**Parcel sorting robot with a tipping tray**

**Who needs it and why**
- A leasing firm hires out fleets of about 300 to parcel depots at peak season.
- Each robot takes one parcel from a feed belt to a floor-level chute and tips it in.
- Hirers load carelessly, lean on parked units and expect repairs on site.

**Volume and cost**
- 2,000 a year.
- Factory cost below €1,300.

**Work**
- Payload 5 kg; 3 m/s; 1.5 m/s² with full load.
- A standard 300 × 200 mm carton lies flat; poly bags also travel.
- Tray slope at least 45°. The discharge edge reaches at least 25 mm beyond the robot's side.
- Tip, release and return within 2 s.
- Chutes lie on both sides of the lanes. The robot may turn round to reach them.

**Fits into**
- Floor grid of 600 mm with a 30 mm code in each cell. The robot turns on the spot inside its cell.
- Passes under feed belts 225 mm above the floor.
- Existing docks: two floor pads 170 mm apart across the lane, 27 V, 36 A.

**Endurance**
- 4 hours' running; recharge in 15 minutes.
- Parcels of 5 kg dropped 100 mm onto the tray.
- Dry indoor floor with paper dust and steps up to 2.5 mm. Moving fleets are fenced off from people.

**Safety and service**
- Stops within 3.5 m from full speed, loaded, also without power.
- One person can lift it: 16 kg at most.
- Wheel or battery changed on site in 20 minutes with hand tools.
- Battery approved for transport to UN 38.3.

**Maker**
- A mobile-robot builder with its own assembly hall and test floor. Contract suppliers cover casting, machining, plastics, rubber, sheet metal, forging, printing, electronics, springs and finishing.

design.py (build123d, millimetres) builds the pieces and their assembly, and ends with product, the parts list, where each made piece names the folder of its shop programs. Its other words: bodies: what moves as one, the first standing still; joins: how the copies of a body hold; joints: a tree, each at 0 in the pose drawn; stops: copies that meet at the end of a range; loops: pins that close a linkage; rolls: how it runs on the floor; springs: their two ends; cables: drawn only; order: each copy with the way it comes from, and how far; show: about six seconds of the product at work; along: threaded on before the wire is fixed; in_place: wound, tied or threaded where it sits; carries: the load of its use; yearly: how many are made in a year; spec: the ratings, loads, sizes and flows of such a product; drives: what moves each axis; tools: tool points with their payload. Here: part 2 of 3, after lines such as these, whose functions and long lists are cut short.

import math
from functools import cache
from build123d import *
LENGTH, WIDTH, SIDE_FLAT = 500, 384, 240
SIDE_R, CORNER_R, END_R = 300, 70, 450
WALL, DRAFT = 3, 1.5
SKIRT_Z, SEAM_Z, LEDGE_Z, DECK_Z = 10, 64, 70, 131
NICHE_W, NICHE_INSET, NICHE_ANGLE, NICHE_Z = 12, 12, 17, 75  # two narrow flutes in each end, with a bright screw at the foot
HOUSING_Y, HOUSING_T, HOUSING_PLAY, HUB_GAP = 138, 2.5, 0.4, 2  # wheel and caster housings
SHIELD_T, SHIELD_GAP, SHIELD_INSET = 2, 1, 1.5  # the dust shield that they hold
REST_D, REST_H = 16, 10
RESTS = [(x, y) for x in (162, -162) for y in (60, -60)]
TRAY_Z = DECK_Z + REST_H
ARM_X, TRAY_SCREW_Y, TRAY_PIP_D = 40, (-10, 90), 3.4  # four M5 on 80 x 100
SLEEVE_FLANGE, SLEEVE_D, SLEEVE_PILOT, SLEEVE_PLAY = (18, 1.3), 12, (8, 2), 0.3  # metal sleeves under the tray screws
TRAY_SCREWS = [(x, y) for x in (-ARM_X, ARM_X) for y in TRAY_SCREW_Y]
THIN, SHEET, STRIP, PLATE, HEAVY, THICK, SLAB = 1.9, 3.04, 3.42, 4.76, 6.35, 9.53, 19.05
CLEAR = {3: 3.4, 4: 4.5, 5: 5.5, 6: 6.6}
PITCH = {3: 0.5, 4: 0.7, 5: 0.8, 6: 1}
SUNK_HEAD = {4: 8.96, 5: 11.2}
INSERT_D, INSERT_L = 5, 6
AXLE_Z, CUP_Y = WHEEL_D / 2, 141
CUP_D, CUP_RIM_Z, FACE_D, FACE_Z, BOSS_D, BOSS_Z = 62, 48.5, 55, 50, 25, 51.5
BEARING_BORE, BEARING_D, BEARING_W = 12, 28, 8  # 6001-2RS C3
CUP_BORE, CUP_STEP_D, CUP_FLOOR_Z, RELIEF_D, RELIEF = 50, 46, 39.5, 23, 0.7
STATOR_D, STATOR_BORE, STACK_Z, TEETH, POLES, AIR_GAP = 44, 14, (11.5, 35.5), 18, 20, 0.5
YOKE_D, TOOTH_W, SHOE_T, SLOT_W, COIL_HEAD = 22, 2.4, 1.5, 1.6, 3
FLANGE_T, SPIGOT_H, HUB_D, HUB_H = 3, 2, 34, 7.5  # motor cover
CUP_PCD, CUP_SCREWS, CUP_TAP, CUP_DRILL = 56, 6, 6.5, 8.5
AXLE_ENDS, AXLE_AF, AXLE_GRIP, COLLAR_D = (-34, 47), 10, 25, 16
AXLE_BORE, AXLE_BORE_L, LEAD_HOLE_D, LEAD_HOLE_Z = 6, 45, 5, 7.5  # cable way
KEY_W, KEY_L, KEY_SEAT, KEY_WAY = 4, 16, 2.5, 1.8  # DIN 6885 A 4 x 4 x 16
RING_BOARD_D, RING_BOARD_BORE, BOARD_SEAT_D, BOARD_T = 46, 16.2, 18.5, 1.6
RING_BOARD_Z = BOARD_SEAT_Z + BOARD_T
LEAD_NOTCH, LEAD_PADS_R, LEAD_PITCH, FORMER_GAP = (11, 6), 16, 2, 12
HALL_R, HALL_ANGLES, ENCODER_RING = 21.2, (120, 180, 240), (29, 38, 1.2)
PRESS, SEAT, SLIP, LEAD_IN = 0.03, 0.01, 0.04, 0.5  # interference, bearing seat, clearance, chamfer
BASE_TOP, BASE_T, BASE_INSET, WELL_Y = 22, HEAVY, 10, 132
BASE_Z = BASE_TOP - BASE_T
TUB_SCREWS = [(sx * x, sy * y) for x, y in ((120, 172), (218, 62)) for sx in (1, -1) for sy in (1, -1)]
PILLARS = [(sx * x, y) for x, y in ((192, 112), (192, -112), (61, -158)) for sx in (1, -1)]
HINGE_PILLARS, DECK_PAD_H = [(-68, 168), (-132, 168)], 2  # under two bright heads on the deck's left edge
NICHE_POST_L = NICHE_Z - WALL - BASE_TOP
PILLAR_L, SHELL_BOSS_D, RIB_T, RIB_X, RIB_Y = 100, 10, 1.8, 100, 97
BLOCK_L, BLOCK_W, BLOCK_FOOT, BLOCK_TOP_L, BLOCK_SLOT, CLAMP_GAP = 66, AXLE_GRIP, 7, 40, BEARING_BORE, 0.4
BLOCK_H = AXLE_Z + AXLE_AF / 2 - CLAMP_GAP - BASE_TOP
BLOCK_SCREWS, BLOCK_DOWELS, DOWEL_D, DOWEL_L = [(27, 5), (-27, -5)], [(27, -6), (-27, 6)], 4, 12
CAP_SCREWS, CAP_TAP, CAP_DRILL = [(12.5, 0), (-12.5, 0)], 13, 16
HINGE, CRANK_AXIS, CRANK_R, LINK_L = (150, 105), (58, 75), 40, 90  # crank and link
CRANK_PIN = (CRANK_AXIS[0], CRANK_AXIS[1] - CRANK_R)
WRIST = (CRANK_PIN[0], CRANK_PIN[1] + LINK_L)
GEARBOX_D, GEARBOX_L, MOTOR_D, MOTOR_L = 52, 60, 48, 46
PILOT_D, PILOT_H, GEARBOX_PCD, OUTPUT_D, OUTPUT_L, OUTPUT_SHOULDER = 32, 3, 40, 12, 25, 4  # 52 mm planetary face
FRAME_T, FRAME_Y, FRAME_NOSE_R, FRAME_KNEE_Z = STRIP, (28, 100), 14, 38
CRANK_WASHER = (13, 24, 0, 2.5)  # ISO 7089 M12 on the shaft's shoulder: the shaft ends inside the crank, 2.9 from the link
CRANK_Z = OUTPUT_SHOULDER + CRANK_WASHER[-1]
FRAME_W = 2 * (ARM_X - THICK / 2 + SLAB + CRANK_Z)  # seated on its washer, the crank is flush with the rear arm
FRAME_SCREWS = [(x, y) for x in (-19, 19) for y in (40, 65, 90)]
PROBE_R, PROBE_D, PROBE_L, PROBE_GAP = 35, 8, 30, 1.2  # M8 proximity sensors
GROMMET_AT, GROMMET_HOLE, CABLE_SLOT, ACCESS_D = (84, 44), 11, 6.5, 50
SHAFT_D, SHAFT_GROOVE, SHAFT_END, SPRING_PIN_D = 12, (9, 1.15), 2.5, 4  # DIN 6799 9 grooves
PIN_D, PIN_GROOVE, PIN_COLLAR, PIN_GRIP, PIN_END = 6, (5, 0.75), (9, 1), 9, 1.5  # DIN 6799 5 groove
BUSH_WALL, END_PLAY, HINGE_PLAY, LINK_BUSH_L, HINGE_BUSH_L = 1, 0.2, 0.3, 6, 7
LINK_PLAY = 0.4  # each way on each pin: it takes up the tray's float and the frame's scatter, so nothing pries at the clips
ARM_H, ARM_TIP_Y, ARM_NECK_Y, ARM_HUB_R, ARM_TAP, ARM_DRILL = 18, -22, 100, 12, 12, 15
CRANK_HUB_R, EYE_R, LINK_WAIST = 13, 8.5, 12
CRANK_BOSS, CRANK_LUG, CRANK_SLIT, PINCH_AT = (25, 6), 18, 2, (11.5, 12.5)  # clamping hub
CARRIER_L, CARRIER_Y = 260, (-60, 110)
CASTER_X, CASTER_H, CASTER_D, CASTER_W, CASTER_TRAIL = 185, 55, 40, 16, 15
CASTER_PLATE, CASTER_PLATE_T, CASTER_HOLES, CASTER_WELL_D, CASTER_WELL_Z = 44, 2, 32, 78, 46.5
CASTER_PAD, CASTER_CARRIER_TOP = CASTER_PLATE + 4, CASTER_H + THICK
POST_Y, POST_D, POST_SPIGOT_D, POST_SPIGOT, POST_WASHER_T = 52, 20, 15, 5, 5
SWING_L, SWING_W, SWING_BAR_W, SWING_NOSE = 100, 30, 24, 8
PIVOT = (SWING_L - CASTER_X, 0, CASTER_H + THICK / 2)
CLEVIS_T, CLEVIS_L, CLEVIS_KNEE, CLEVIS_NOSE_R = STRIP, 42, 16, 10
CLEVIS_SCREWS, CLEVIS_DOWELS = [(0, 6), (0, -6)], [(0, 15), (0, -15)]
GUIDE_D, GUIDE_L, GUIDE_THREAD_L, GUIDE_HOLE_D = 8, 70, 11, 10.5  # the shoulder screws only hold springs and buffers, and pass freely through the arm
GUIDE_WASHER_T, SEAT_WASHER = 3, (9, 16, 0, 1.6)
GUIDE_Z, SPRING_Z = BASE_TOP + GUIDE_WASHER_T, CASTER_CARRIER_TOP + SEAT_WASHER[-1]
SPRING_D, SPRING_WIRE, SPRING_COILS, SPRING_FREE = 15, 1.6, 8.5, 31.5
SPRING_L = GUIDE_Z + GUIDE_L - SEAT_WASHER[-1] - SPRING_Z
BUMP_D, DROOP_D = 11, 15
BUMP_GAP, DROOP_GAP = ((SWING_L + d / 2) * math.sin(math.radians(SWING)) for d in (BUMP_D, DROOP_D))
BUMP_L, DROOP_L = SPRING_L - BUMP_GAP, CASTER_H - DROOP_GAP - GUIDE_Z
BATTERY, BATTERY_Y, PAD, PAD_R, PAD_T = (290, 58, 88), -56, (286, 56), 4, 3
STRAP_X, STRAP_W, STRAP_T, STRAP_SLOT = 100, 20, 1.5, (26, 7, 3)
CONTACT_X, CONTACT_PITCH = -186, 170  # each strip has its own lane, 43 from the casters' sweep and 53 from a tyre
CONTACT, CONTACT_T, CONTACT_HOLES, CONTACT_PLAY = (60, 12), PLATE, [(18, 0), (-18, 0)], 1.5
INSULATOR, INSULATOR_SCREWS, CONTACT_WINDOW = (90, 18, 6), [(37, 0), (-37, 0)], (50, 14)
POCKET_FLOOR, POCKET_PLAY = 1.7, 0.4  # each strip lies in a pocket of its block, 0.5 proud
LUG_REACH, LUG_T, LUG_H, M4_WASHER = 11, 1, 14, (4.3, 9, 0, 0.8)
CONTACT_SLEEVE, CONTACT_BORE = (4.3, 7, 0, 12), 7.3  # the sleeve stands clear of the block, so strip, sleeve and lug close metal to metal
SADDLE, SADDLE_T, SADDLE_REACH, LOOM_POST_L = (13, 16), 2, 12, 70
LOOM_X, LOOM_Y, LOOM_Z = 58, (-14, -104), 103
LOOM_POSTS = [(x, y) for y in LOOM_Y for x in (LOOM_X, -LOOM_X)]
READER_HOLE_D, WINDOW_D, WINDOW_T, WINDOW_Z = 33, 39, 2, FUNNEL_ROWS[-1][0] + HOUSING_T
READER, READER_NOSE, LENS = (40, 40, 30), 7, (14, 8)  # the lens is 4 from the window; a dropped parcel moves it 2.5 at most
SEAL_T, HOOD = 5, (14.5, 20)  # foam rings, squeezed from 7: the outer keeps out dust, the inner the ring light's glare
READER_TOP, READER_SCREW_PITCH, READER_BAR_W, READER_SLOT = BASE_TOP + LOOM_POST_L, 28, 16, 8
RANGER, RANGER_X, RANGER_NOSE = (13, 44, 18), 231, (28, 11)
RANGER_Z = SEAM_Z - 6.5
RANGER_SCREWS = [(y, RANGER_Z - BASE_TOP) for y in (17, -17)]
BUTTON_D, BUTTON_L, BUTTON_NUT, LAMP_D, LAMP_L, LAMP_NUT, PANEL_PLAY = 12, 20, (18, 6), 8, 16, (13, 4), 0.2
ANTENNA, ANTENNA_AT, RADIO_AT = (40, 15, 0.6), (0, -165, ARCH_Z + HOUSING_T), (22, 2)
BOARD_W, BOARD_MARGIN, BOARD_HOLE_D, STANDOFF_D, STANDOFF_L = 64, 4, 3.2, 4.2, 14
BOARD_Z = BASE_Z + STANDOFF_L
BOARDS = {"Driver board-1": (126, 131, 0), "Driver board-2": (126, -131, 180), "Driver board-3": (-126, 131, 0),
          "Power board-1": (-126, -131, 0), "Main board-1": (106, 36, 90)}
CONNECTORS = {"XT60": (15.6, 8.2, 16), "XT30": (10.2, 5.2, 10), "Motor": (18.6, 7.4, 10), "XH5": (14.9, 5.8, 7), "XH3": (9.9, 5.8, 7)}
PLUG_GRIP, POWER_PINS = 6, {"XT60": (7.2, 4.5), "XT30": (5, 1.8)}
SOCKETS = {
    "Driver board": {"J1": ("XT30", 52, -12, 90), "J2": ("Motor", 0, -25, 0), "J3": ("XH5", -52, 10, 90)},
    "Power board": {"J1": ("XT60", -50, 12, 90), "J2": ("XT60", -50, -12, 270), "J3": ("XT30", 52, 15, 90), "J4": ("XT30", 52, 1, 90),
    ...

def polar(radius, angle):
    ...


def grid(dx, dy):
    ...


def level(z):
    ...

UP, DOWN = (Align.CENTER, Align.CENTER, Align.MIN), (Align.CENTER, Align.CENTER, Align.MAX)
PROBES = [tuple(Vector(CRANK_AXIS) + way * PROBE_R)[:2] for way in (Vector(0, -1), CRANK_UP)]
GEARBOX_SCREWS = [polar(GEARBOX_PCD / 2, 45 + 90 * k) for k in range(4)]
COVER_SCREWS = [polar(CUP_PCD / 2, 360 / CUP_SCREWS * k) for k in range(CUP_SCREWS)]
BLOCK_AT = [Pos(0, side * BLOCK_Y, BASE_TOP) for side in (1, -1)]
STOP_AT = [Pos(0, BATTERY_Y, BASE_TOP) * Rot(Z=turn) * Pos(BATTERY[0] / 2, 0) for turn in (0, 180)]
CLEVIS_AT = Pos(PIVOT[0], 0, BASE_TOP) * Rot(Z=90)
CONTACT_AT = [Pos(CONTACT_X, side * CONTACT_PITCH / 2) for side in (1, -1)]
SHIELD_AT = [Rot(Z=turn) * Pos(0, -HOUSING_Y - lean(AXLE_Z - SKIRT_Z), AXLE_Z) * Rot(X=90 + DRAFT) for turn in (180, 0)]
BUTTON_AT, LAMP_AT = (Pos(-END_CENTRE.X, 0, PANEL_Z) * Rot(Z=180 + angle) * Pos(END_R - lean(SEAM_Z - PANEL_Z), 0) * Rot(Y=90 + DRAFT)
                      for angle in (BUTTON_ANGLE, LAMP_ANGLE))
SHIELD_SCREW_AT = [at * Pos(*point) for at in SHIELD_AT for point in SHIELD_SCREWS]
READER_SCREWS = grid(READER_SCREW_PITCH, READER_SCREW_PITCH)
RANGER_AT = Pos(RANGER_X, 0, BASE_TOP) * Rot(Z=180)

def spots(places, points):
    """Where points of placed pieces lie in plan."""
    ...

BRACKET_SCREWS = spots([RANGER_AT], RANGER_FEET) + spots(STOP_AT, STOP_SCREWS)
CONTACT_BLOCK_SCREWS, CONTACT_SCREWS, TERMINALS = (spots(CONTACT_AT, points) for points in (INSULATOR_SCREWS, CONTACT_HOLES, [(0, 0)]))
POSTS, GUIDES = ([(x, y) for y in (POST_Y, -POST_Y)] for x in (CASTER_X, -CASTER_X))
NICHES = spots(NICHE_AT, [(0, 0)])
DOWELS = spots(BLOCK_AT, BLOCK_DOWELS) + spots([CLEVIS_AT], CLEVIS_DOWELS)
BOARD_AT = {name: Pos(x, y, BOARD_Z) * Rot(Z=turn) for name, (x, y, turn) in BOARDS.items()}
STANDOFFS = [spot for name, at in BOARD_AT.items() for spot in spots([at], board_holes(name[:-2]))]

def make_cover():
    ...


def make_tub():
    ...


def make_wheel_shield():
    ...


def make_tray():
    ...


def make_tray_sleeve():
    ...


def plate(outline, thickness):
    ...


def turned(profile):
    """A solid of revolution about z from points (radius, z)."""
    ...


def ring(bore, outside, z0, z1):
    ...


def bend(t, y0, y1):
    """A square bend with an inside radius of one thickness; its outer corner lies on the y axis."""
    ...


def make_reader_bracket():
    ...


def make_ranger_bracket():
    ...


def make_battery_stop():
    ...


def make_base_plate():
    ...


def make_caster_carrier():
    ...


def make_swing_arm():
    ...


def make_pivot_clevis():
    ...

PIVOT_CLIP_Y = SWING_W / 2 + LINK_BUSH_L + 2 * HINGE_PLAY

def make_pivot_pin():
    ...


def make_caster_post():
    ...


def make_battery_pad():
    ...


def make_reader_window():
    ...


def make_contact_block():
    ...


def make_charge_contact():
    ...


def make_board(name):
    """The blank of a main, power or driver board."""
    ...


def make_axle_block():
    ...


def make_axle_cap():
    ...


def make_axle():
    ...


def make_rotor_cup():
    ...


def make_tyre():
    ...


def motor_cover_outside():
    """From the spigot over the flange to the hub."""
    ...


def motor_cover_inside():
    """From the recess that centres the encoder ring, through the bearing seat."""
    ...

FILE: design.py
def make_motor_cover():
    with BuildPart() as cover:
        add(turned(motor_cover_outside() + motor_cover_inside()[::-1]))
        with Locations(*COVER_SCREWS):
            Hole(CLEAR[3] / 2)
    return cover.part


def sensor_board_outline():
    with BuildSketch() as outline:
        Circle(RING_BOARD_D / 2)
        Circle(RING_BOARD_BORE / 2, mode=Mode.SUBTRACT)
        RectangleRounded(*LEAD_NOTCH, 1.5, align=(Align.MIN, Align.CENTER), mode=Mode.SUBTRACT)
    return outline.sketch


def make_sensor_board():
    return plate(sensor_board_outline(), BOARD_T)


def stator_teeth():
    with BuildSketch() as teeth:
        with PolarLocations((YOKE_D + STATOR_D) / 4 - SHOE_T / 2, TEETH, 180 / TEETH):
            Rectangle((STATOR_D - YOKE_D) / 2, TOOTH_W)
    return teeth.sketch


def make_stator():
    with BuildPart() as stator:
        with BuildSketch(level(STACK_Z[0])):
            Circle(STATOR_D / 2)
            Circle(STATOR_D / 2 - SHOE_T, mode=Mode.SUBTRACT)
            with PolarLocations(STATOR_D / 2, TEETH):
                Rectangle(4 * SHOE_T, SLOT_W, mode=Mode.SUBTRACT)
            Circle(YOKE_D / 2)
            add(stator_teeth())
            Circle(STATOR_BORE / 2, mode=Mode.SUBTRACT)
            Rectangle(STATOR_BORE / 2 + KEY_WAY, KEY_W, align=(Align.MIN, Align.CENTER), mode=Mode.SUBTRACT)
        extrude(amount=STACK_Z[1] - STACK_Z[0])
        with Locations(*[Rot(Z=angle) * Pos(HALL_R - 0.75, 0, STACK_Z[0]) for angle in HALL_ANGLES]):
            Box(3, 4.1, 3, align=(Align.MIN, Align.CENTER, Align.MIN), mode=Mode.SUBTRACT)
    return stator.part


def make_winding():
    """Eighteen coils, and the ring of their former that carries the sensor board, with a gap for its wires."""
    inner, outer = YOKE_D / 2 + 0.2, STATOR_D / 2 - SHOE_T - 0.3
    with BuildPart() as winding:
        with BuildSketch(Plane.XZ), Locations(((inner + outer) / 2, sum(STACK_Z) / 2)):
            RectangleRounded(outer - inner, STACK_Z[1] - STACK_Z[0] + 2 * COIL_HEAD, 1.5)
        revolve(axis=Axis.Z)
        with PolarLocations(inner + 2.5, TEETH):
            Box(outer, 0.8, BOSS_Z, align=(Align.MIN, Align.CENTER, Align.MIN), mode=Mode.SUBTRACT)
        extrude(level(STACK_Z[0]) * stator_teeth(), STACK_Z[1] - STACK_Z[0], mode=Mode.SUBTRACT)
        add(ring(2 * inner + 1, 2 * inner + 4.5, RING_BOARD_Z, STACK_Z[0] - 1))
        Box(outer, FORMER_GAP, STACK_Z[0] - COIL_HEAD, align=(Align.MIN, Align.CENTER, Align.MIN), mode=Mode.SUBTRACT)
    return winding.part


def make_magnet_ring():
    with BuildPart() as magnets:
        add(ring(STATOR_D + 2 * AIR_GAP, CUP_BORE - 0.1, *STACK_Z))
        with PolarLocations(STATOR_D / 2 + AIR_GAP, POLES):
            Box(3, 0.6, 2 * BOSS_Z, mode=Mode.SUBTRACT)
    return magnets.part


def make_hall_sensor():
    with BuildPart() as sensor:
        Box(1.5, 4, 3, align=UP)
        with GridLocations(0, 1.27, 1, 3):
            Box(0.4, 0.4, STACK_Z[0] - RING_BOARD_Z, align=DOWN)  # the legs go on through the board
    return sensor.part


# ---------------------------------------------------------------- tilt drive

def cheek_outline(motor_side):
    """One cheek of the tilt frame, as (y, z), from its bend upward."""
    foot, nose, top = BASE_TOP + 2 * FRAME_T, HINGE[0] + FRAME_NOSE_R, HINGE[1] + FRAME_NOSE_R
    with BuildSketch() as cheek:
        Polygon((FRAME_Y[0], foot), (FRAME_Y[1], foot), (FRAME_Y[1], FRAME_KNEE_Z), (nose, HINGE[1] - FRAME_NOSE_R / 2), (nose, top),
                (FRAME_Y[0], top), align=None)
        fillet(cheek.vertices().filter_by(lambda v: v.Y > foot + 1), FRAME_NOSE_R - 1)
        with Locations(CRANK_AXIS):
            Circle((PILOT_D + 0.2 if motor_side else ACCESS_D) / 2, mode=Mode.SUBTRACT)
        if motor_side:
            with Locations(CRANK_AXIS):  # the screw holes open into the pilot bore, which leaves four lands and no thin webs
                for angle in (45, 135):
                    SlotCenterToCenter(GEARBOX_PCD, CLEAR[5], angle, mode=Mode.SUBTRACT)
            with Locations(*PROBES):
                Circle(PROBE_D / 2 + 0.15, mode=Mode.SUBTRACT)
        else:  # the wheel's plug passes the access hole, and its cable slides down the slot
            with Locations(GROMMET_AT):
                Circle(GROMMET_HOLE / 2, mode=Mode.SUBTRACT)
            SlotCenterPoint((Vector(GROMMET_AT) + Vector(CRANK_AXIS)) / 2, GROMMET_AT, CABLE_SLOT, mode=Mode.SUBTRACT)
    return cheek.sketch


def frame_floor_outline():
    with BuildSketch() as floor:
        with Locations((0, sum(FRAME_Y) / 2)):
            Rectangle(FRAME_W - 4 * FRAME_T, FRAME_Y[1] - FRAME_Y[0])
        with Locations(*FRAME_SCREWS):
            Circle(CLEAR[5] / 2, mode=Mode.SUBTRACT)
    return floor.sketch


def make_tilt_frame():
    def side(x):
        return Plane((x, 0, -BASE_TOP), (0, 1, 0), (1, 0, 0))

    with BuildPart() as frame:
        with Locations((-FRAME_W / 2, 0)):
            add(bend(FRAME_T, *FRAME_Y))
        mirror(about=Plane.YZ)
        extrude(frame_floor_outline(), FRAME_T)
        extrude(side(-FRAME_W / 2) * cheek_outline(True), FRAME_T, dir=(1, 0, 0))
        extrude(side(FRAME_W / 2) * cheek_outline(False), FRAME_T, dir=(-1, 0, 0))
        with BuildSketch(side(0)), Locations(HINGE):  # 14 H7, reamed in line
            Circle(SHAFT_D / 2 + BUSH_WALL)
        extrude(amount=FRAME_W, both=True, mode=Mode.SUBTRACT)
    return frame.part


ARM_TOP = TRAY_Z - SHEET - HINGE[1]
ARM_EYE = (WRIST[0] - HINGE[0], WRIST[1] - HINGE[1])


def arm_outline():
    """A gooseneck about the hinge: it dips under the deck and rises through the slot."""
    tip, neck, leg = ARM_TIP_Y - HINGE[0], ARM_NECK_Y - HINGE[0], ARM_H / 2 - 1
    with BuildSketch() as outline:
        Polygon((tip, ARM_TOP), (tip, ARM_TOP - ARM_H), (neck - ARM_H, ARM_TOP - ARM_H), (neck - ARM_H, -leg), (0, -leg), (0, leg),
                (neck, leg), (neck, ARM_TOP), align=None)
        for corner, radius in (((neck - ARM_H, -leg), 16), ((neck, leg), 8), ((neck - ARM_H, ARM_TOP - ARM_H), 6),
                               ((tip, ARM_TOP - ARM_H), 6), ((tip, ARM_TOP), 2), ((neck, ARM_TOP), 2)):
            fillet(outline.vertices().sort_by_distance((*corner, 0))[0], radius)
        Circle(ARM_HUB_R)
        with Locations(ARM_EYE):
            Circle(EYE_R + 1)
    return outline.sketch


def make_tray_arm():
    with BuildPart() as arm:
        extrude(arm_outline(), THICK)
        for at, d in (((0, 0), SHAFT_D), (ARM_EYE, PIN_D)):
            with Locations((*at, THICK)):
                CounterSinkHole(d / 2, d / 2 + LEAD_IN, counter_sink_angle=90)
        with Locations(Pos(0, 0, THICK / 2) * Rot(X=-90)):
            Hole(SPRING_PIN_D / 2, ARM_HUB_R + 1)
        with Locations(*[Pos(y - HINGE[0], ARM_TOP, THICK / 2) * Rot(X=-90) for y in TRAY_SCREW_Y]):
            Hole(5 / 2, ARM_TAP)  # M5
            Hole((5 - PITCH[5]) / 2, ARM_DRILL)
    return arm.part


def tray_carrier_outline():
    with BuildSketch() as outline:
        with Locations((0, sum(CARRIER_Y) / 2)):
            RectangleRounded(CARRIER_L, CARRIER_Y[1] - CARRIER_Y[0], 30)
            with GridLocations(CARRIER_L / 3, 0, 3, 1):
                RectangleRounded(ARM_X + 4, TRAY_SCREW_Y[1] - TRAY_SCREW_Y[0], 12, mode=Mode.SUBTRACT)
        with Locations(*TRAY_SCREWS):
            Circle((SLEEVE_PILOT[0] + SLEEVE_PLAY) / 2, mode=Mode.SUBTRACT)
    return outline.sketch


def make_tray_carrier():
    return plate(tray_carrier_outline(), SHEET)


SHAFT_CLIP_X = FRAME_W / 2 + BUSH_WALL + HINGE_PLAY
SHAFT_HALF = SHAFT_CLIP_X + SHAFT_GROOVE[1] + SHAFT_END


def make_hinge_shaft():
    with BuildPart() as shaft:
        Cylinder((SHAFT_D - SLIP) / 2, 2 * SHAFT_HALF)
        chamfer(shaft.edges().filter_by(GeomType.CIRCLE), LEAD_IN)
        for z in (SHAFT_CLIP_X, -SHAFT_CLIP_X - SHAFT_GROOVE[1]):
            add(ring(SHAFT_GROOVE[0], 2 * SHAFT_D, z, z + SHAFT_GROOVE[1]), mode=Mode.SUBTRACT)
        with Locations(*[Pos(0, 0, z) * Rot(X=90) for z in (ARM_X, -ARM_X)]):
            Hole(SPRING_PIN_D / 2)
    return shaft.part


def crank_outline():
    """The arm hangs from the hub, and the clamp's lug stands above it."""
    with BuildSketch() as outline:
        slope = -math.degrees(math.asin((CRANK_HUB_R - EYE_R) / CRANK_R))
        hub, eye = Vector(polar(CRANK_HUB_R, slope)), Vector(polar(EYE_R, slope)) - Vector(0, CRANK_R)
        with BuildLine():
            Polyline(eye, hub, (hub.X, CRANK_LUG), (-hub.X, CRANK_LUG), (-hub.X, hub.Y), (-eye.X, eye.Y))
            ThreePointArc((-eye.X, eye.Y), (0, -CRANK_R - EYE_R), eye)
        make_face()
        fillet(outline.vertices().group_by(Axis.Y)[-1], 2)
    return outline.sketch


CRANK_FLANK = crank_outline().bounding_box().max.X
PINCH_SCREW_AT = Pos(CRANK_FLANK, *PINCH_AT) * Rot(Y=90)


def make_crank():
    """A slit hub over the whole key. Its M5 screw, at 7 kN, clamps with about 20 Nm, so the key doesn't feel the reversals."""
    boss_d, boss_h = CRANK_BOSS
    with BuildPart() as crank:
        extrude(level(boss_h) * crank_outline(), SLAB - boss_h, dir=(0, 0, 1))
        Cylinder(boss_d / 2, boss_h, align=UP)  # turns between the heads of the gearbox screws
        with Locations(Rot(X=180)):
            CounterSinkHole(OUTPUT_D / 2, OUTPUT_D / 2 + LEAD_IN, counter_sink_angle=90)
        with Locations((0, -CRANK_R, SLAB)):
            CounterSinkHole(PIN_D / 2, PIN_D / 2 + LEAD_IN, counter_sink_angle=90)
        Box(OUTPUT_D / 2 + KEY_WAY, KEY_W, SLAB, align=(Align.MIN, Align.CENTER, Align.MIN), mode=Mode.SUBTRACT)
        Box(CRANK_SLIT, CRANK_LUG, SLAB, align=(Align.CENTER, Align.MIN, Align.MIN), mode=Mode.SUBTRACT)
        with Locations(PINCH_SCREW_AT):
            Hole(CLEAR[5] / 2, CRANK_FLANK)
            Hole(5 / 2)  # M5
    return crank.part


def link_outline():
    with BuildSketch() as outline:
        Rectangle(LINK_WAIST, LINK_L, align=(Align.CENTER, Align.MIN))
        with Locations((0, 0), (0, LINK_L)):
            Circle(EYE_R)
        fillet(outline.vertices().filter_by(lambda v: abs(abs(v.X) - LINK_WAIST / 2) < 0.01), EYE_R)
    return outline.sketch


def make_link():
    with BuildPart() as link:
        extrude(link_outline(), PLATE)
        with Locations(*[Pos(0, y) * Rot(X=180) for y in (0, LINK_L)]):
            CounterSinkHole(PIN_D / 2 + BUSH_WALL, PIN_D / 2 + BUSH_WALL + LEAD_IN, counter_sink_angle=90)
    return link.part


PIN_CLIP_Z = PIN_COLLAR[1] + LINK_BUSH_L + 2 * LINK_PLAY
PIN_TIP_Z = PIN_CLIP_Z + PIN_GROOVE[1] + PIN_END


def link_pin_profile(stock=0):
    """From the tip: journal, collar, pressed shank."""
    journal, shank, collar = (PIN_D - SLIP) / 2 + stock, (PIN_D + PRESS) / 2 + stock, PIN_COLLAR[0] / 2
    return [(journal - 0.3, PIN_TIP_Z), (journal, PIN_TIP_Z - 0.3), (journal, PIN_COLLAR[1]), (collar, PIN_COLLAR[1]), (collar, 0),
            (shank, 0), (shank, 1 - PIN_GRIP), (shank - 0.3, -PIN_GRIP)]


def make_link_pin():
    with BuildPart() as pin:
        add(turned([(0, PIN_TIP_Z), *link_pin_profile(), (0, -PIN_GRIP)]))
        add(ring(PIN_GROOVE[0], 2 * PIN_D, PIN_CLIP_Z, PIN_CLIP_Z + PIN_GROOVE[1]), mode=Mode.SUBTRACT)
    return pin.part


# ---------------------------------------------------------------- bought units

MOTOR_LEAD_X = BOARDS["Driver board-3"][0]
OUTPUT_KEY_Z = (OUTPUT_SHOULDER + OUTPUT_L) / 2


def make_gearmotor():
    end = -GEARBOX_L - MOTOR_L
    with BuildPart() as case:
        add(turned([(0, -12), (7.53, -12), (7.53, PILOT_H), (PILOT_D / 2 - LEAD_IN, PILOT_H), (PILOT_D / 2, PILOT_H - LEAD_IN), (PILOT_D / 2, 0),
                    (GEARBOX_D / 2, 0), (GEARBOX_D / 2, -GEARBOX_L), (MOTOR_D / 2, -GEARBOX_L), (MOTOR_D / 2, end + 8), (MOTOR_D / 2 - 1, end + 8),
                    (MOTOR_D / 2 - 2, end), (0, end)]))
        with Locations(Pos(0, 0, MOTOR_LEAD_X + FRAME_W / 2) * Rot(Y=90)):
            Cylinder(5, MOTOR_D / 2 + 3, align=UP)
        with Locations(*GEARBOX_SCREWS):
            Hole(5 / 2, 10)
    return case.part


def make_gearmotor_shaft():
    r = (OUTPUT_D - SEAT) / 2
    with BuildPart() as shaft:
        add(turned([(0, -11.95), (7.5, -11.95), (7.5, OUTPUT_SHOULDER), (r, OUTPUT_SHOULDER), (r, OUTPUT_L - 0.3), (r - 0.3, OUTPUT_L), (0, OUTPUT_L)]))
        with BuildSketch(Plane.YZ.offset(OUTPUT_D / 2 - KEY_SEAT)), Locations((0, OUTPUT_KEY_Z)):
            SlotOverall(KEY_L, KEY_W, rotation=90)
        extrude(amount=2 * KEY_W, mode=Mode.SUBTRACT)
    return shaft.part


FORK_TOP = CASTER_H - 7


def make_caster_plate():
    with BuildPart() as top:
        with BuildSketch(level(CASTER_H)):
            RectangleRounded(CASTER_PLATE, CASTER_PLATE, 5)
            with Locations(*grid(CASTER_HOLES, CASTER_HOLES)):
                Circle(CLEAR[5] / 2, mode=Mode.SUBTRACT)
        extrude(amount=-CASTER_PLATE_T)
        add(ring(20.06, 30, FORK_TOP + 0.03, CASTER_H - CASTER_PLATE_T))
    return top.part


def make_caster_fork():
    hub = (-CASTER_TRAIL, CASTER_D / 2)
    with BuildPart() as fork:
        with BuildSketch(Plane.XZ) as cheek:
            Polygon((-12, FORK_TOP), (hub[0] - 7, hub[1] - 5), (hub[0] + 4, hub[1] - 5), (12, FORK_TOP - 4), (12, FORK_TOP), align=None)
            fillet(cheek.vertices().group_by(Axis.Y)[0], 4)
        extrude(amount=CASTER_W / 2 + 2.2, both=True)
        Box(2 * CASTER_D, CASTER_W + 0.4, FORK_TOP - 3, align=UP, mode=Mode.SUBTRACT)
        add(turned([(0, FORK_TOP - 3), (16.5, FORK_TOP - 3), (16.5, FORK_TOP), (10, FORK_TOP), (10, FORK_TOP + 4.5), (0, FORK_TOP + 4.5)]))
        with Locations(Pos(hub[0], 0, hub[1]) * Rot(X=90)):
            Cylinder(3, CASTER_W + 6)
    return fork.part


def make_caster_wheel():
    with BuildPart() as wheel:
        Cylinder(CASTER_D / 2, CASTER_W)
        fillet(wheel.edges().filter_by(GeomType.CIRCLE), 3)
        Hole(3.03)
    return wheel.part


def make_battery():
    with BuildPart() as pack:
        Box(*BATTERY, align=UP)
        fillet(pack.edges().filter_by(Axis.X), 4)
    return pack.part


def make_strap():
    height = BASE_T + PAD_T + BATTERY[2]
    with BuildPart() as strap:
        for grow, mode in ((STRAP_T, Mode.ADD), (0, Mode.SUBTRACT)):
            with BuildSketch(Plane.YZ) as loop:
                with Locations((0, height / 2)):
                    Rectangle(BATTERY[1] + 2 * grow, height + 2 * grow)
                fillet(loop.vertices().group_by(Axis.Y)[-1], 4 + grow)
            extrude(amount=STRAP_W / 2, both=True, mode=mode)
    return strap.part


def make_reader():
    with BuildPart() as reader:
        Box(*READER, align=DOWN)
        fillet(reader.edges().filter_by(Axis.Z), 3)
        with Locations(level(-READER[2])):
            Cylinder(WINDOW_D / 2, READER_NOSE, align=DOWN)  # ring light
            Cylinder(LENS[0] / 2, LENS[1], align=DOWN)
        with Locations(*READER_SCREWS):
            Hole(3 / 2, 6)
    return reader.part


def make_ranger():
    with BuildPart() as ranger:
        with BuildSketch(Plane.YZ):
            RectangleRounded(*RANGER[1:], 3)
        extrude(amount=RANGER[0])
        with BuildSketch(Plane.YZ):
            RectangleRounded(*RANGER_NOSE, 1)
        extrude(amount=LENGTH / 2 - RANGER_X - 0.7)
        with Locations(*[Pos(0, y) * Rot(Y=90) for y, _ in RANGER_SCREWS]):
            Hole(3 / 2, 7)
    return ranger.part


def keyed(kind, grip=0):
    """The plug's section: one cut corner lets it in one way only."""
    width, depth, _ = CONNECTORS[kind]
    with BuildSketch() as section:
        Rectangle(width - 1.6 + grip, depth - 1.6 + grip)
        chamfer(section.vertices().sort_by_distance((width, depth, 0))[0], 1.5)
    return section.sketch


def make_socket(kind):
    height = CONNECTORS[kind][2]
    with BuildPart() as socket:
        Box(*CONNECTORS[kind], align=UP)
        extrude(level(height) * keyed(kind), 2 - height, mode=Mode.SUBTRACT)
    return socket.part


def make_plug(kind):
    width, depth, height = CONNECTORS[kind]
    with BuildPart() as plug:
        extrude(level(height) * keyed(kind, PRESS), 2 - height)
        with Locations(level(height)):
            Box(width, depth, PLUG_GRIP, align=UP)
        chamfer(plug.edges().group_by(Axis.Z)[-1], LEAD_IN)
    return plug.part


def make_lug():
    with BuildPart() as lug:
        with BuildSketch():
            with Locations((LUG_REACH / 2, 0)):
                SlotCenterToCenter(LUG_REACH, 9)
            Circle(4.3 / 2, mode=Mode.SUBTRACT)
        extrude(amount=LUG_T)
        with Locations((LUG_REACH, 0)):
            add(ring(4.6, 6.6, LUG_T, LUG_H))
    return lug.part


def make_saddle():
    with BuildPart() as saddle:
        with Locations((-SADDLE_REACH / 2, 0)):
            Box(2 * SADDLE_REACH, SADDLE[0] + 3, SADDLE_T, align=UP)
        Hole(CLEAR[4] / 2)
        with BuildSketch(Plane.YZ.offset(-SADDLE_REACH)), Locations((0, SADDLE_T + SADDLE[1] / 2)):
            RectangleRounded(SADDLE[0] + 2.4, SADDLE[1] + 2.4, 2.2)
            RectangleRounded(*SADDLE, 1, mode=Mode.SUBTRACT)
        extrude(amount=2.5, both=True)
    return saddle.part


# ---------------------------------------------------------------- standard parts

def screw(d, length, head, key, tip=None):
    """A socket screw from its head's profile, which runs from the top down to the shank."""
    top, tip = head[0][1], tip or 0.12 * d
    with BuildPart() as piece:
        add(turned([(0, top), *head, (d / 2, tip - length), (d / 2 - tip, -length), (0, -length)]))
        with BuildSketch(level(top)):
            RegularPolygon(key / 2, 6, major_radius=False)
        extrude(amount=-0.55 * key, mode=Mode.SUBTRACT)
    return piece.part


def cap_screw(d, length):
    r = {4: 3.5, 5: 4.25, 6: 5}[d]  # ISO 4762
    return screw(d, length, [(0.9 * r, d), (r, 0.9 * d), (r, 0), (d / 2, 0)], d - 1)


def button_screw(d, length):
    head = [(0.39, 0.55), (0.86, 0.22), (0.95, 0.08), (0.95, 0), (0.5, 0)]  # ISO 7380
    return screw(d, length, [(r * d, z * d) for r, z in head], (d + 1) / 2)


def sunk_screw(d, length):
    return screw(d, length, [(SUNK_HEAD[d] / 2, 0), (d / 2, (d - SUNK_HEAD[d]) / 2)], (d + 1) / 2, 0.1 * d)  # ISO 10642


def nut(d, flats, height):
    with BuildPart() as piece:
        with BuildSketch():
            RegularPolygon(flats / 2, 6, major_radius=False)
            Circle(d / 2, mode=Mode.SUBTRACT)
        extrude(amount=height)
    return piece.part


def bush(shaft, flange, length):
    inner, outer = shaft / 2, (shaft + PRESS) / 2 + BUSH_WALL
    return turned([(inner, 0), (flange / 2, 0), (flange / 2, BUSH_WALL), (outer, BUSH_WALL), (outer, length - 0.3), (outer - 0.3, length),
                   (inner, length)])


def spring_pin(d, length):
    r = (d + PRESS) / 2
    return turned([(0.3 * d, 0), (r - 0.3, 0), (r, 0.7), (r, length - 0.7), (r - 0.3, length), (0.3 * d, length)])


def e_clip(groove, outside, thickness):
    with BuildPart() as clip:
        with BuildSketch():
            Circle(outside / 2)
            Circle(groove / 2, mode=Mode.SUBTRACT)
            Rectangle(outside, 0.82 * groove, align=(Align.MIN, Align.CENTER), mode=Mode.SUBTRACT)
        extrude(amount=thickness)
    return clip.part


def make_key():
    with BuildPart() as key:
        with BuildSketch(Plane.YZ):
            SlotOverall(KEY_L, KEY_W, rotation=90)
        extrude(amount=KEY_W)
    return key.part


def make_pillar(length):
    with BuildPart() as pillar:
        with BuildSketch():
            RegularPolygon(4, 6, major_radius=False)
        extrude(amount=length)
        Cylinder(4 / 2, 6, align=DOWN)
        with Locations(level(length)):
            Hole(4 / 2, 10)
    return pillar.part


# ---------------------------------------------------------------- places

def across(x, y=0, z=0):
    """A place whose z axis runs along the robot, and whose x and y are the robot's y and z."""
    return Plane((x, y, z), (0, 1, 0), (1, 0, 0)).location


FLIP = Rot(X=180)
WHEEL_AT = [Pos(0, side * CUP_Y, AXLE_Z) * Rot(X=-90 * side) for side in (1, -1)]
BEARING_AT = [wheel * Pos(Z=z) for wheel in WHEEL_AT for z in (SPIGOT_H - BEARING_W, CUP_FLOOR_Z)]
CASTER_AT = [Pos(CASTER_X, 0), Pos(-CASTER_X, 0)]
PIVOT_ENDS = [Pos(PIVOT) * Rot(X=-90 * side) for side in (1, -1)]
GEARBOX_AT = across(-FRAME_W / 2, *CRANK_AXIS)
CRANK_AT = GEARBOX_AT * Pos(Z=CRANK_Z)
PIN_AT = [across(THICK / 2 - ARM_X, *at) for at in (CRANK_PIN, WRIST)]
HINGE_ENDS = [across(0, *HINGE) * turn for turn in (FLIP, Rot())]
PROBE_NOSE_X = CRANK_AT.position.X + CRANK_BOSS[1] - PROBE_GAP
CONTACT_Z = BASE_Z - POCKET_FLOOR
LUG_Z = CONTACT_Z + CONTACT_SLEEVE[-1]
LUG_AT = [at * Pos(Z=LUG_Z) * Rot(Z=turn) for at, turn in zip(CONTACT_AT, (-90, 90))]
SADDLE_AT = [Pos(x, y, READER_TOP + SHEET * (y == LOOM_Y[0])) * Rot(Z=0 if x > 0 else 180) for x, y in LOOM_POSTS]


def behind_panel(at, flats):
    """A nut's place on the hollow side of the tub's bowed tail."""
    return at * Pos(Z=-WALL - flats ** 2 / (8 * END_R)) * FLIP


def sockets(kind):
    """Board and place of each socket of one kind."""
    return [(board, place * Pos(x, y, BOARD_T) * Rot(Z=turn)) for board, place in BOARD_AT.items()
            for its_kind, x, y, turn in SOCKETS[board[:-2]].values() if its_kind == kind]


def put(piece, places):
    return [place * piece for place in places]


def on_level(z, points, turn=Rot()):
    return [Pos(x, y, z) * turn for x, y in points]


if __name__ == "__main__":
    m3x8, m4x8, m5x10 = button_screw(3, 8), button_screw(4, 8), button_screw(5, 10)
    washer, lock_nut = ring(*M4_WASHER), nut(4, 7, 5)
    insert, key = ring(4, INSERT_D, -INSERT_L, 0), make_key()
    pin_bush, pin_clip = bush(PIN_D, 12, LINK_BUSH_L), e_clip(PIN_GROOVE[0], 11, 0.7)
    outer_ring = turned([(8.6, 0.3), (11.8, 0.3), (11.8, 0), (13.7, 0), (14, 0.3), (14, 7.7), (13.7, 8), (11.8, 8), (11.8, 7.7), (8.6, 7.7)])
    inner_ring = turned([(6, 0.3), (6.3, 0), (8.55, 0), (8.55, 8), (6.3, 8), (6, 7.7)])
    guide_screw = screw(6, GUIDE_L + GUIDE_THREAD_L, [(6, 5.5), (6.5, 5), (6.5, 0), (3.98, 0), (3.98, -GUIDE_L), (3, -GUIDE_L)], 4)

    sleeve = ring(LEAD_HOLE_D - 0.6, LEAD_HOLE_D + PRESS, AXLE_BORE / 2, COLLAR_D / 2)
    grommet = turned([(3.5, -1.5), (5, -1.5), (6.2, 0), (GROMMET_HOLE / 2, 0), (GROMMET_HOLE / 2, FRAME_T), (7, FRAME_T),
                      (7, FRAME_T + 1.5), (3.5, FRAME_T + 1.5)])
    rest = turned([(0, -6), (2, -6), (2, 0), (REST_D / 2, 0), (REST_D / 2, REST_H - 2), (REST_D / 2 - 2, REST_H), (0, REST_H)])
    button = turned([(0, -BUTTON_L), (BUTTON_D / 2, -BUTTON_L), (BUTTON_D / 2, 0), (7, 0), (6.5, 1.5), (4.5, 1.5), (4.5, 2.5), (0, 2.5)])
    lamp = turned([(0, -LAMP_L), (LAMP_D / 2, -LAMP_L), (LAMP_D / 2, 0), (5, 0), (4.5, 1.2), (2, 2.5), (0, 2.5)])
    assembly = Compound(children=[
        Location() * make_tub(),  # Tub-1
        Location() * make_cover(),  # Cover-1
        Location() * make_tray(),  # Tray-1
        Pos(Z=BASE_Z) * make_base_plate(),  # Base plate-1
        Pos(Z=WINDOW_Z) * make_reader_window(),  # Reader window-1
        *put(make_wheel_shield(), SHIELD_AT),  # Wheel shield
        *put(button_screw(4, 12), [at * Pos(Z=SHIELD_T) for at in SHIELD_SCREW_AT]),  # Shield screw
        *put(washer, [at * Pos(Z=-HOUSING_T) * FLIP for at in SHIELD_SCREW_AT]),  # Shield washer
        *put(lock_nut, [at * Pos(Z=-HOUSING_T - M4_WASHER[-1]) * FLIP for at in SHIELD_SCREW_AT]),  # Shield nut
        *put(insert, on_level(DECK_Z, RESTS)),  # Insert
        *put(sunk_screw(4, 12), on_level(SKIRT_Z, TUB_SCREWS, FLIP)),  # Tub screw
        *put(make_pillar(PILLAR_L), on_level(BASE_TOP, PILLARS + HINGE_PILLARS)),  # Pillar
        *put(sunk_screw(4, 16), on_level(DECK_Z, PILLARS)),  # Deck screw
        *put(cap_screw(4, 20), on_level(DECK_Z + DECK_PAD_H, HINGE_PILLARS)),  # Edge screw
        *put(make_pillar(NICHE_POST_L), on_level(BASE_TOP, NICHES)),  # Niche post
        *put(button_screw(4, 10), on_level(NICHE_Z, NICHES)),  # Niche screw
        *put(rest, on_level(DECK_Z, RESTS)),  # Tray rest

        *put(spring_pin(DOWEL_D, DOWEL_L), on_level(BASE_Z, DOWELS)),  # Dowel
        *put(make_axle_block(), BLOCK_AT),  # Axle block
        *put(cap_screw(5, 14), on_level(BASE_TOP + BLOCK_FOOT, spots(BLOCK_AT, BLOCK_SCREWS))),  # Block screw
        *put(make_axle_cap(), [at * Pos(Z=BLOCK_H + CLAMP_GAP) for at in BLOCK_AT]),  # Axle cap
        *put(cap_screw(5, 20), on_level(AXLE_Z + AXLE_AF / 2 + THICK, spots(BLOCK_AT, CAP_SCREWS))),  # Cap screw
        *put(make_axle(), WHEEL_AT),  # Axle
        *put(key, [at * Pos(STATOR_BORE / 2 - KEY_SEAT, 0, sum(STACK_Z) / 2) for at in WHEEL_AT]),  # Key
        *put(sleeve, [at * Pos(Z=LEAD_HOLE_Z) * Rot(Y=90) for at in WHEEL_AT]),  # Lead sleeve
        *put(make_stator(), WHEEL_AT),  # Wheel stator
        *put(make_winding(), WHEEL_AT),  # Wheel winding
        *put(make_hall_sensor(), [at * Rot(Z=angle) * Pos(HALL_R, 0, STACK_Z[0]) for at in WHEEL_AT for angle in HALL_ANGLES]),  # Hall sensor
        *put(make_sensor_board(), [at * Pos(Z=RING_BOARD_Z) * FLIP for at in WHEEL_AT]),  # Sensor board
        *put(inner_ring, BEARING_AT),  # Bearing inner ring
        *put(outer_ring, BEARING_AT),  # Bearing outer ring
        *put(make_rotor_cup(), WHEEL_AT),  # Rotor cup
        *put(make_tyre(), WHEEL_AT),  # Tyre
        *put(make_magnet_ring(), WHEEL_AT),  # Rotor magnets
        *put(make_motor_cover(), WHEEL_AT),  # Motor cover
        *put(ring(*ENCODER_RING[:2], SPIGOT_H - ENCODER_RING[2], SPIGOT_H), WHEEL_AT),  # Encoder ring
        *put(m3x8, [at * place for at in WHEEL_AT for place in on_level(-FLANGE_T, COVER_SCREWS, FLIP)]),  # Motor screw

        *put(make_caster_plate(), CASTER_AT),  # Caster plate
        *put(make_caster_fork(), CASTER_AT),  # Caster fork
        *put(make_caster_wheel(), [at * Pos(-CASTER_TRAIL, 0, CASTER_D / 2) * Rot(X=90) for at in CASTER_AT]),  # Caster wheel
        CASTER_AT[0] * Pos(Z=CASTER_H) * make_caster_carrier(),  # Caster carrier-1
        *put(m5x10, on_level(CASTER_H - CASTER_PLATE_T, spots(CASTER_AT, grid(CASTER_HOLES, CASTER_HOLES)), FLIP)),  # Caster screw
        *put(make_caster_post(), on_level(BASE_TOP, POSTS)),  # Caster post
        *put(ring(6.4, POST_D, 0, POST_WASHER_T), on_level(CASTER_CARRIER_TOP, POSTS)),  # Post washer
        *put(cap_screw(6, 55), on_level(CASTER_CARRIER_TOP + POST_WASHER_T, POSTS)),  # Post screw
        CASTER_AT[1] * Pos(Z=CASTER_H) * make_swing_arm(),  # Swing arm-1
        CLEVIS_AT * make_pivot_clevis(),  # Pivot clevis-1
        *put(m5x10, on_level(BASE_TOP + CLEVIS_T, spots([CLEVIS_AT], CLEVIS_SCREWS))),  # Clevis screw
        *put(pin_bush, [at * Pos(Z=SWING_W / 2 + HINGE_PLAY) for at in PIVOT_ENDS]),  # Pivot bush
        PIVOT_ENDS[0] * make_pivot_pin(),  # Pivot pin-1
        *put(pin_clip, [at * Pos(Z=PIVOT_CLIP_Y + 0.025) for at in PIVOT_ENDS]),  # Pivot clip
        *put(ring(*SEAT_WASHER), on_level(CASTER_CARRIER_TOP, GUIDES) + on_level(SPRING_Z + SPRING_L, GUIDES)),  # Seat washer
        *put(ring(6.4, 17, 0, GUIDE_WASHER_T), on_level(BASE_TOP, GUIDES)),  # Guide washer
        *put(ring(GUIDE_D - 0.2, DROOP_D, 0, DROOP_L), on_level(GUIDE_Z, GUIDES)),  # Guide spacer
        *put(ring(GUIDE_D - 0.2, BUMP_D, 0, BUMP_L), on_level(SPRING_Z + BUMP_GAP, GUIDES)),  # Bump stop
        *put(ring(SPRING_D - 2 * SPRING_WIRE, SPRING_D, 0, SPRING_L), on_level(SPRING_Z, GUIDES)),  # Caster spring
        *put(guide_screw, on_level(GUIDE_Z + GUIDE_L, GUIDES)),  # Guide screw

        Pos(Z=BASE_TOP) * make_tilt_frame(),  # Tilt frame-1
        *put(m5x10, on_level(BASE_TOP + FRAME_T, FRAME_SCREWS)),  # Frame screw
        across(FRAME_W / 2 - FRAME_T, *GROMMET_AT) * grommet,  # Grommet-1
        GEARBOX_AT * make_gearmotor(),  # Tilt gearmotor-1
        GEARBOX_AT * make_gearmotor_shaft(),  # Gearmotor shaft-1
        *put(cap_screw(5, 12), [GEARBOX_AT * place for place in on_level(FRAME_T, GEARBOX_SCREWS)]),  # Gearbox screw
        GEARBOX_AT * Pos(OUTPUT_D / 2 - KEY_SEAT, 0, OUTPUT_KEY_Z) * key,  # Key-3
        GEARBOX_AT * Pos(Z=OUTPUT_SHOULDER) * ring(*CRANK_WASHER),  # Crank washer-1
        CRANK_AT * make_crank(),  # Crank-1
        CRANK_AT * PINCH_SCREW_AT * cap_screw(5, 25),  # Pinch screw-1
        *put(make_link_pin(), PIN_AT),  # Link pin
        *put(pin_bush, [at * Pos(Z=PIN_COLLAR[1] + LINK_PLAY) for at in PIN_AT]),  # Link bush
        PIN_AT[0] * Pos(Z=PIN_COLLAR[1] + LINK_PLAY + BUSH_WALL) * make_link(),  # Link-1
        *put(pin_clip, [at * Pos(Z=PIN_CLIP_Z + 0.025) for at in PIN_AT]),  # Pin clip
        *put(bush(SHAFT_D, 20, HINGE_BUSH_L), [at * Pos(Z=FRAME_W / 2 + BUSH_WALL) * FLIP for at in HINGE_ENDS]),  # Hinge bush
        across(0, *HINGE) * make_hinge_shaft(),  # Hinge shaft-1
        *put(e_clip(SHAFT_GROOVE[0], 18.5, 1.1), [at * Pos(Z=SHAFT_CLIP_X + 0.025) for at in HINGE_ENDS]),  # Shaft clip
        *put(make_tray_arm(), [across(x - THICK / 2, *HINGE) for x in (-ARM_X, ARM_X)]),  # Tray arm
        *put(spring_pin(SPRING_PIN_D, 2 * ARM_HUB_R), [Pos(x, HINGE[0], HINGE[1] - ARM_HUB_R) for x in (-ARM_X, ARM_X)]),  # Cross pin
        Pos(Z=TRAY_Z - SHEET) * make_tray_carrier(),  # Tray carrier-1
        *put(make_tray_sleeve(), on_level(TRAY_Z + WALL, TRAY_SCREWS)),  # Tray sleeve
        *put(sunk_screw(5, 16), on_level(TRAY_Z + WALL, TRAY_SCREWS)),  # Tray screw
        *put(ring(0, PROBE_D, -PROBE_L, 0), [across(PROBE_NOSE_X, *at) for at in PROBES]),  # Tray sensor
        *put(nut(PROBE_D, 13, 4), [across(x - FRAME_W / 2, *at) for x in (-4, FRAME_T) for at in PROBES]),  # Sensor nut

        Pos(0, BATTERY_Y, BASE_TOP) * make_battery_pad(),  # Battery pad-1
        Pos(0, BATTERY_Y, BASE_TOP + PAD_T) * make_battery(),  # Battery-1
        *put(make_strap(), [Pos(x, BATTERY_Y, BASE_Z) for x in (STRAP_X, -STRAP_X)]),  # Battery strap
        *put(make_battery_stop(), STOP_AT),  # Battery stop
        *put(make_contact_block(), on_level(BASE_Z, TERMINALS, FLIP)),  # Contact block
        *put(sunk_screw(4, 12), on_level(BASE_Z - INSULATOR[2], CONTACT_BLOCK_SCREWS, FLIP)),  # Contact block screw
        *put(make_charge_contact(), on_level(CONTACT_Z, TERMINALS, FLIP)),  # Charge contact
        *put(sunk_screw(4, 16), on_level(CONTACT_Z - CONTACT_T, CONTACT_SCREWS, FLIP)),  # Contact screw
        *put(washer, on_level(BASE_Z, CONTACT_SCREWS)),  # Contact washer
        *put(sunk_screw(4, 25), on_level(CONTACT_Z - CONTACT_T, TERMINALS, FLIP)),  # Terminal screw
        *put(ring(*CONTACT_SLEEVE), on_level(CONTACT_Z, TERMINALS)),  # Contact sleeve
        *put(make_lug(), LUG_AT),  # Cable lug
        *put(lock_nut, on_level(BASE_Z + M4_WASHER[-1], CONTACT_SCREWS) + on_level(LUG_Z + LUG_T, TERMINALS)),  # Contact nut

        Pos(Z=READER_TOP) * make_reader_bracket(),  # Reader bracket-1
        Pos(Z=READER_TOP) * make_reader(),  # Floor reader-1
        *put(m3x8, on_level(READER_TOP + SHEET, READER_SCREWS)),  # Reader screw
        Pos(Z=WINDOW_Z + WINDOW_T) * ring(READER_HOLE_D, WINDOW_D, 0, SEAL_T),  # Reader seal-1
        Pos(Z=WINDOW_Z + WINDOW_T) * ring(*HOOD, 0, SEAL_T),  # Lens hood-1
        RANGER_AT * make_ranger_bracket(),  # Ranger bracket-1
        Pos(RANGER_X, 0, RANGER_Z) * make_ranger(),  # Distance sensor-1
        *put(m3x8, [RANGER_AT * across(THIN, *at) for at in RANGER_SCREWS]),  # Ranger screw
        *put(m4x8, on_level(BASE_TOP + THIN, BRACKET_SCREWS)),  # Bracket screw
        BUTTON_AT * button,  # Power button-1
        behind_panel(BUTTON_AT, BUTTON_NUT[0]) * nut(BUTTON_D, *BUTTON_NUT),  # Button nut-1
        LAMP_AT * lamp,  # Status lamp-1
        behind_panel(LAMP_AT, LAMP_NUT[0]) * nut(LAMP_D, *LAMP_NUT),  # Lamp nut-1
        Pos(*ANTENNA_AT) * Box(*ANTENNA, align=UP),  # Antenna-1

        *put(ring(3, STANDOFF_D, 0, STANDOFF_L), on_level(BASE_Z, STANDOFFS)),  # Standoff
        *put(make_board("Driver board"), list(BOARD_AT.values())[:3]),  # Driver board
        BOARD_AT["Power board-1"] * make_board("Power board"),  # Power board-1
        BOARD_AT["Main board-1"] * make_board("Main board"),  # Main board-1
        *put(button_screw(3, 6), on_level(BOARD_Z + BOARD_T, STANDOFFS)),  # Board screw
        *put(make_socket("XT60"), [at for _, at in sockets("XT60")]),  # XT60 socket
        *put(make_plug("XT60"), [at for _, at in sockets("XT60")]),  # XT60 plug
        *put(make_socket("XT30"), [at for _, at in sockets("XT30")]),  # XT30 socket
        *put(make_plug("XT30"), [at for _, at in sockets("XT30")]),  # XT30 plug
        *put(make_socket("Motor"), [at for _, at in sockets("Motor")]),  # Motor socket
        *put(make_plug("Motor"), [at for _, at in sockets("Motor")]),  # Motor plug
        *put(make_socket("XH5"), [at for _, at in sockets("XH5")]),  # XH5 socket
        *put(make_plug("XH5"), [at for _, at in sockets("XH5")]),  # XH5 plug
        *put(make_socket("XH3"), [at for _, at in sockets("XH3")]),  # XH3 socket
        *put(make_plug("XH3"), [at for _, at in sockets("XH3")]),  # XH3 plug
        *put(make_pillar(LOOM_POST_L), on_level(BASE_TOP, LOOM_POSTS)),  # Loom post
        *put(make_saddle(), SADDLE_AT),  # Cable saddle
        *put(button_screw(4, 10), [at * Pos(Z=SADDLE_T) for at in SADDLE_AT]),  # Saddle screw
    ])


# ---------------------------------------------------------------- harness

def wire(d, colour, *corners):
    """A cable on the chassis along straight runs, with bends of over three diameters' radius."""
    corners = [Vector(corner) for corner in corners]
    ways = [(b - a).normalized() for a, b in zip(corners, corners[1:])]
    points = [(corners[0], ways[0])]
    for corner, before, after in zip(corners[1:], ways, ways[1:]):
        back = max(3.1 * d * math.tan(math.radians(before.get_angle(after) / 2)), 2)
        points += [(corner - before * back, before), (corner + after * back, after)]
    points.append((corners[-1], ways[-1]))
    return {"d": d, "finish": f"{colour} rubber",
            "through": [["chassis", [round(v, 2) for v in at], [round(v, 3) for v in way]] for at, way in points]}


def rise(board, socket, z, pole=0):
    """From a plug's back straight up to height z."""
    kind, x, y, turn = SOCKETS[board[:-2]][socket]
    at = (BOARD_AT[board] * Pos(x, y) * Rot(Z=turn) * Pos(pole, 0, BOARD_T + CONNECTORS[kind][2] + PLUG_GRIP)).position
    return [tuple(at), (at.X, at.Y, z)]


def drop(*plug):
    return rise(*plug)[::-1]


def harness():
    left, right, tilt, power, main = BOARDS
    inner, outer = LOOM_Y
    battery_face, high, low, run = BATTERY_Y - BATTERY[1] / 2, LOOM_Z + 3, LOOM_Z - 3, LOOM_X + 2
    sheath = LEAD_HOLE_Z - 6  # where the motor cable's cores part
    bore_end, tail = CUP_Y + sheath, PROBE_NOSE_X - PROBE_L
    module = (BOARD_AT[main] * Pos(*RADIO_AT, BOARD_T)).position
    cables = [
        wire(5.5, "black", (0, bore_end, AXLE_Z), (0, GROMMET_AT[0], AXLE_Z), (40, *GROMMET_AT), (84, *GROMMET_AT), (84, GROMMET_AT[0], 82), *drop(left, "J2", 82)),
        wire(5.5, "black", (0, -bore_end, AXLE_Z), (0, battery_face - 4.7, AXLE_Z), (70, battery_face - 4.7, AXLE_Z), (70, battery_face - 4.7, 76), *drop(right, "J2", 76)),
        wire(5.5, "black", (MOTOR_LEAD_X, CRANK_AXIS[0] + MOTOR_D / 2 + 3, CRANK_AXIS[1]), *drop(tilt, "J2", CRANK_AXIS[1])),
        wire(3.5, "grey", *rise(main, "J1", high), (run, inner - 3, high), (-run, inner - 3, high), (-78, inner - 3, 117), (-98, inner - 3, 117), *drop(power, "J6", 117)),
        wire(3.5, "blue", *rise(main, "J2", high), (run - 8, inner + 3, high), (-150, inner + 3, high), (-160, 25, 108), *drop(tilt, "J3", 108)),
        wire(3.5, "blue", *rise(main, "J6", 118), *drop(right, "J3", 118)),
        wire(3.5, "blue", *rise(main, "J8", 62), *drop(left, "J3", 62)),
        wire(3, "grey", *rise(main, "J3", 80), (70, 5, 80), (run + 10, inner - 3, low), (-92, inner - 3, low), (-120, inner - 7, low), (-120, inner - 7, PROBES[0][1]),
             (-120, *PROBES[0]), (tail, *PROBES[0])),
        wire(3, "grey", *rise(main, "J4", low), (66, 16, low), (run - 8, inner + 3, low), (-66, inner + 3, low), (-92, 20, PROBES[1][1]), (-92, *PROBES[1]), (tail, *PROBES[1])),
        wire(3.5, "grey", *rise(main, "J5", 113), (0, 0, 113), (0, 0, READER_TOP)),
        wire(3, "grey", *rise(main, "J7", 88), (RANGER_X + 5, 0, 88), (RANGER_X + 5, 0, RANGER_Z + RANGER[2] / 2)),
        wire(3, "blue", *rise(main, "J9", 98), (BATTERY[0] / 2 - 13, battery_face + BATTERY[1], 98)),
        wire(1.2, "black", Vector(ANTENNA_AT) + Vector(0, 0, ANTENNA[2]), (*ANTENNA_AT[:2], 119), (module.X, module.Y, 119), module),
    ]
    for side, colour in ((1, "red"), (-1, "black")):
        lug, round_pillar, over_caster = (CONTACT_X, side * (CONTACT_PITCH / 2 - LUG_REACH)), 3 * side - 206, 95 + 15 * side
        battery_plug, lane = drop(power, "J1", 100, 3.6 * side), outer + 2.5 * side
        cables += [
            wire(4.5, colour, (-122 - 6 * side, battery_face, 100), (-122 - 6 * side, battery_plug[0][1], 100), *battery_plug),
            wire(4.5, colour, (*lug, LUG_Z + LUG_H - 6), (*lug, over_caster), (round_pillar, -100, over_caster), (round_pillar, 3 * side - 130, over_caster),
                 *drop(power, "J2", over_caster, 3.6 * side)),
            wire(2.6, colour, *rise(power, "J3", high, 2.5 * side), (-run, lane, high), (166 - 2.5 * side, lane, high), (166 - 2.5 * side, 80, high), *drop(left, "J1", high, 2.5 * side)),
            wire(2.6, colour, *rise(power, "J4", low, 2.5 * side), (-run + 6, lane, low), (run, lane, low), *drop(right, "J1", low - 4 - 4 * side, 2.5 * side)),
            wire(2.6, colour, *rise(power, "J5", 122.5 - 1.5 * side, 2.5 * side), (2 * side - 74, 0, 122.5), *drop(tilt, "J1", 122.5 + 1.5 * side, 2.5 * side)),
        ]
        for at, depth, socket, z in ((BUTTON_AT, BUTTON_L, "J7", 62 - side), (LAMP_AT, LAMP_L, "J8", 68 - side)):
            tab, bow = ((at * Pos(0, 1.5 * side, -depth - out)).position for out in (0, 8))
            cables.append(wire(1.4, colour, tab, bow, (bow.X, bow.Y, z), (-216, -120, z), (-190, -158, z), *drop(power, socket, z, -2.5 * side)))
    # Inside each hub: three 0.75 mm2 phase leads to the winding, and seven AWG 32 PTFE wires glued down between the ring board and the coils
    phases = (-1.3, 0.2, "yellow"), (0, 1.3, "green"), (1.3, 0.2, "blue")
    signals = (-1.3, -1), (-0.65, -1), (-0.35, -1.6), (0, -1), (0.35, -1.6), (0.65, -1), (1.3, -1)
    coil_face = STACK_Z[0] - COIL_HEAD

    def through_axle(y, up):
        return [(-up, y, sheath), (-up, y, LEAD_HOLE_Z + up), (COLLAR_D / 2 + 0.4, y, LEAD_HOLE_Z + up)]

    leads = [(1.6, colour, [*through_axle(y, up), (YOKE_D / 2 + 0.6, y, coil_face + 0.6 + up)]) for y, up, colour in phases]
    leads += [(0.6, "grey", [*through_axle(y, up), *[(LEAD_PADS_R, k * LEAD_PITCH, z) for z in (coil_face - 0.2, RING_BOARD_Z)]])
              for k, (y, up) in enumerate(signals, -3)]
    for wheel in WHEEL_AT:
        cables += [wire(d, colour, *[(wheel * Pos(*point)).position for point in points]) for d, colour, points in leads]
    return cables


# ---------------------------------------------------------------- product

def copies(name, first, last=None):
    """Name-1 to Name-first, or Name-first to Name-last."""
    return [f"{name}-{k}" for k in (range(first, last + 1) if last else range(1, first + 1))]


def made(name, material, finish):
    return {name: {"folder": name.lower().replace(" ", "_"), "material": material, "finish": finish}}


def unit(name, material, finish, grams, *threads):
    return {"bought": name, "material": material, "finish": finish, "grams": grams, **({"threads": list(threads)} if threads else {})}


def thread(male, d, start, end, pitch=None):
    return {"male": male, "d": d, "pitch": pitch or PITCH[d], "from": list(start), "to": list(end)}


def step(names, way=None, travel=30):
    return {"put": [names] if isinstance(names, str) else names, **({"from": list(way), "travel": travel} if way else {})}


def group(name, *steps):
    return {"group": name, "steps": list(steps)}


def hinge(name, on, moves, at, axis, **more):
    return {"name": name, "type": "hinge", "on": on, "moves": moves, "at": list(at), "axis": list(axis), **more}


ABOVE, BELOW, FRONT, REAR, LEFT, RIGHT = (0, 0, 1), (0, 0, -1), (1, 0, 0), (-1, 0, 0), (0, 1, 0), (0, -1, 0)
PLUGS = [(f"{kind} socket-{k}", f"{kind} plug-{k}", board) for kind in CONNECTORS for k, (board, _) in enumerate(sockets(kind), 1)]
CONNECTOR_NAMES = {"XT60": ("XT60 2-pole 60 A", "yellow plastic", 4), "XT30": ("XT30 2-pole 15 A", "yellow plastic", 1),
                   "Motor": ("Micro-Fit+ 3.0 10-pole 12.5 A", "black plastic", 2), "XH5": ("JST XH 5-pole", "white plastic", 0.5),
                   "XH3": ("JST XH 3-pole", "white plastic", 0.3)}
HUB_MOTOR = "frameless brushless outer-rotor motor 44 x 24, 18 slots 20 poles, 24 V 150 W peak, 0.2 Nm/A, 0.8 ohm"
GEARMOTOR = "brushless gear motor 24 V 70 W 3000 rpm with Hall sensors, 52 mm planetary 50:1, 15 Nm"
CASTER = "swivel castor 40 x 16 with plate 44 x 44, 25 kg"


def wheel_body(k):
    return [f"{name}-{k}" for name in ("Rotor cup", "Tyre", "Rotor magnets", "Motor cover", "Encoder ring")] + \
        copies("Bearing outer ring", 2 * k - 1, 2 * k) + copies("Motor screw", CUP_SCREWS * (k - 1) + 1, CUP_SCREWS * k)
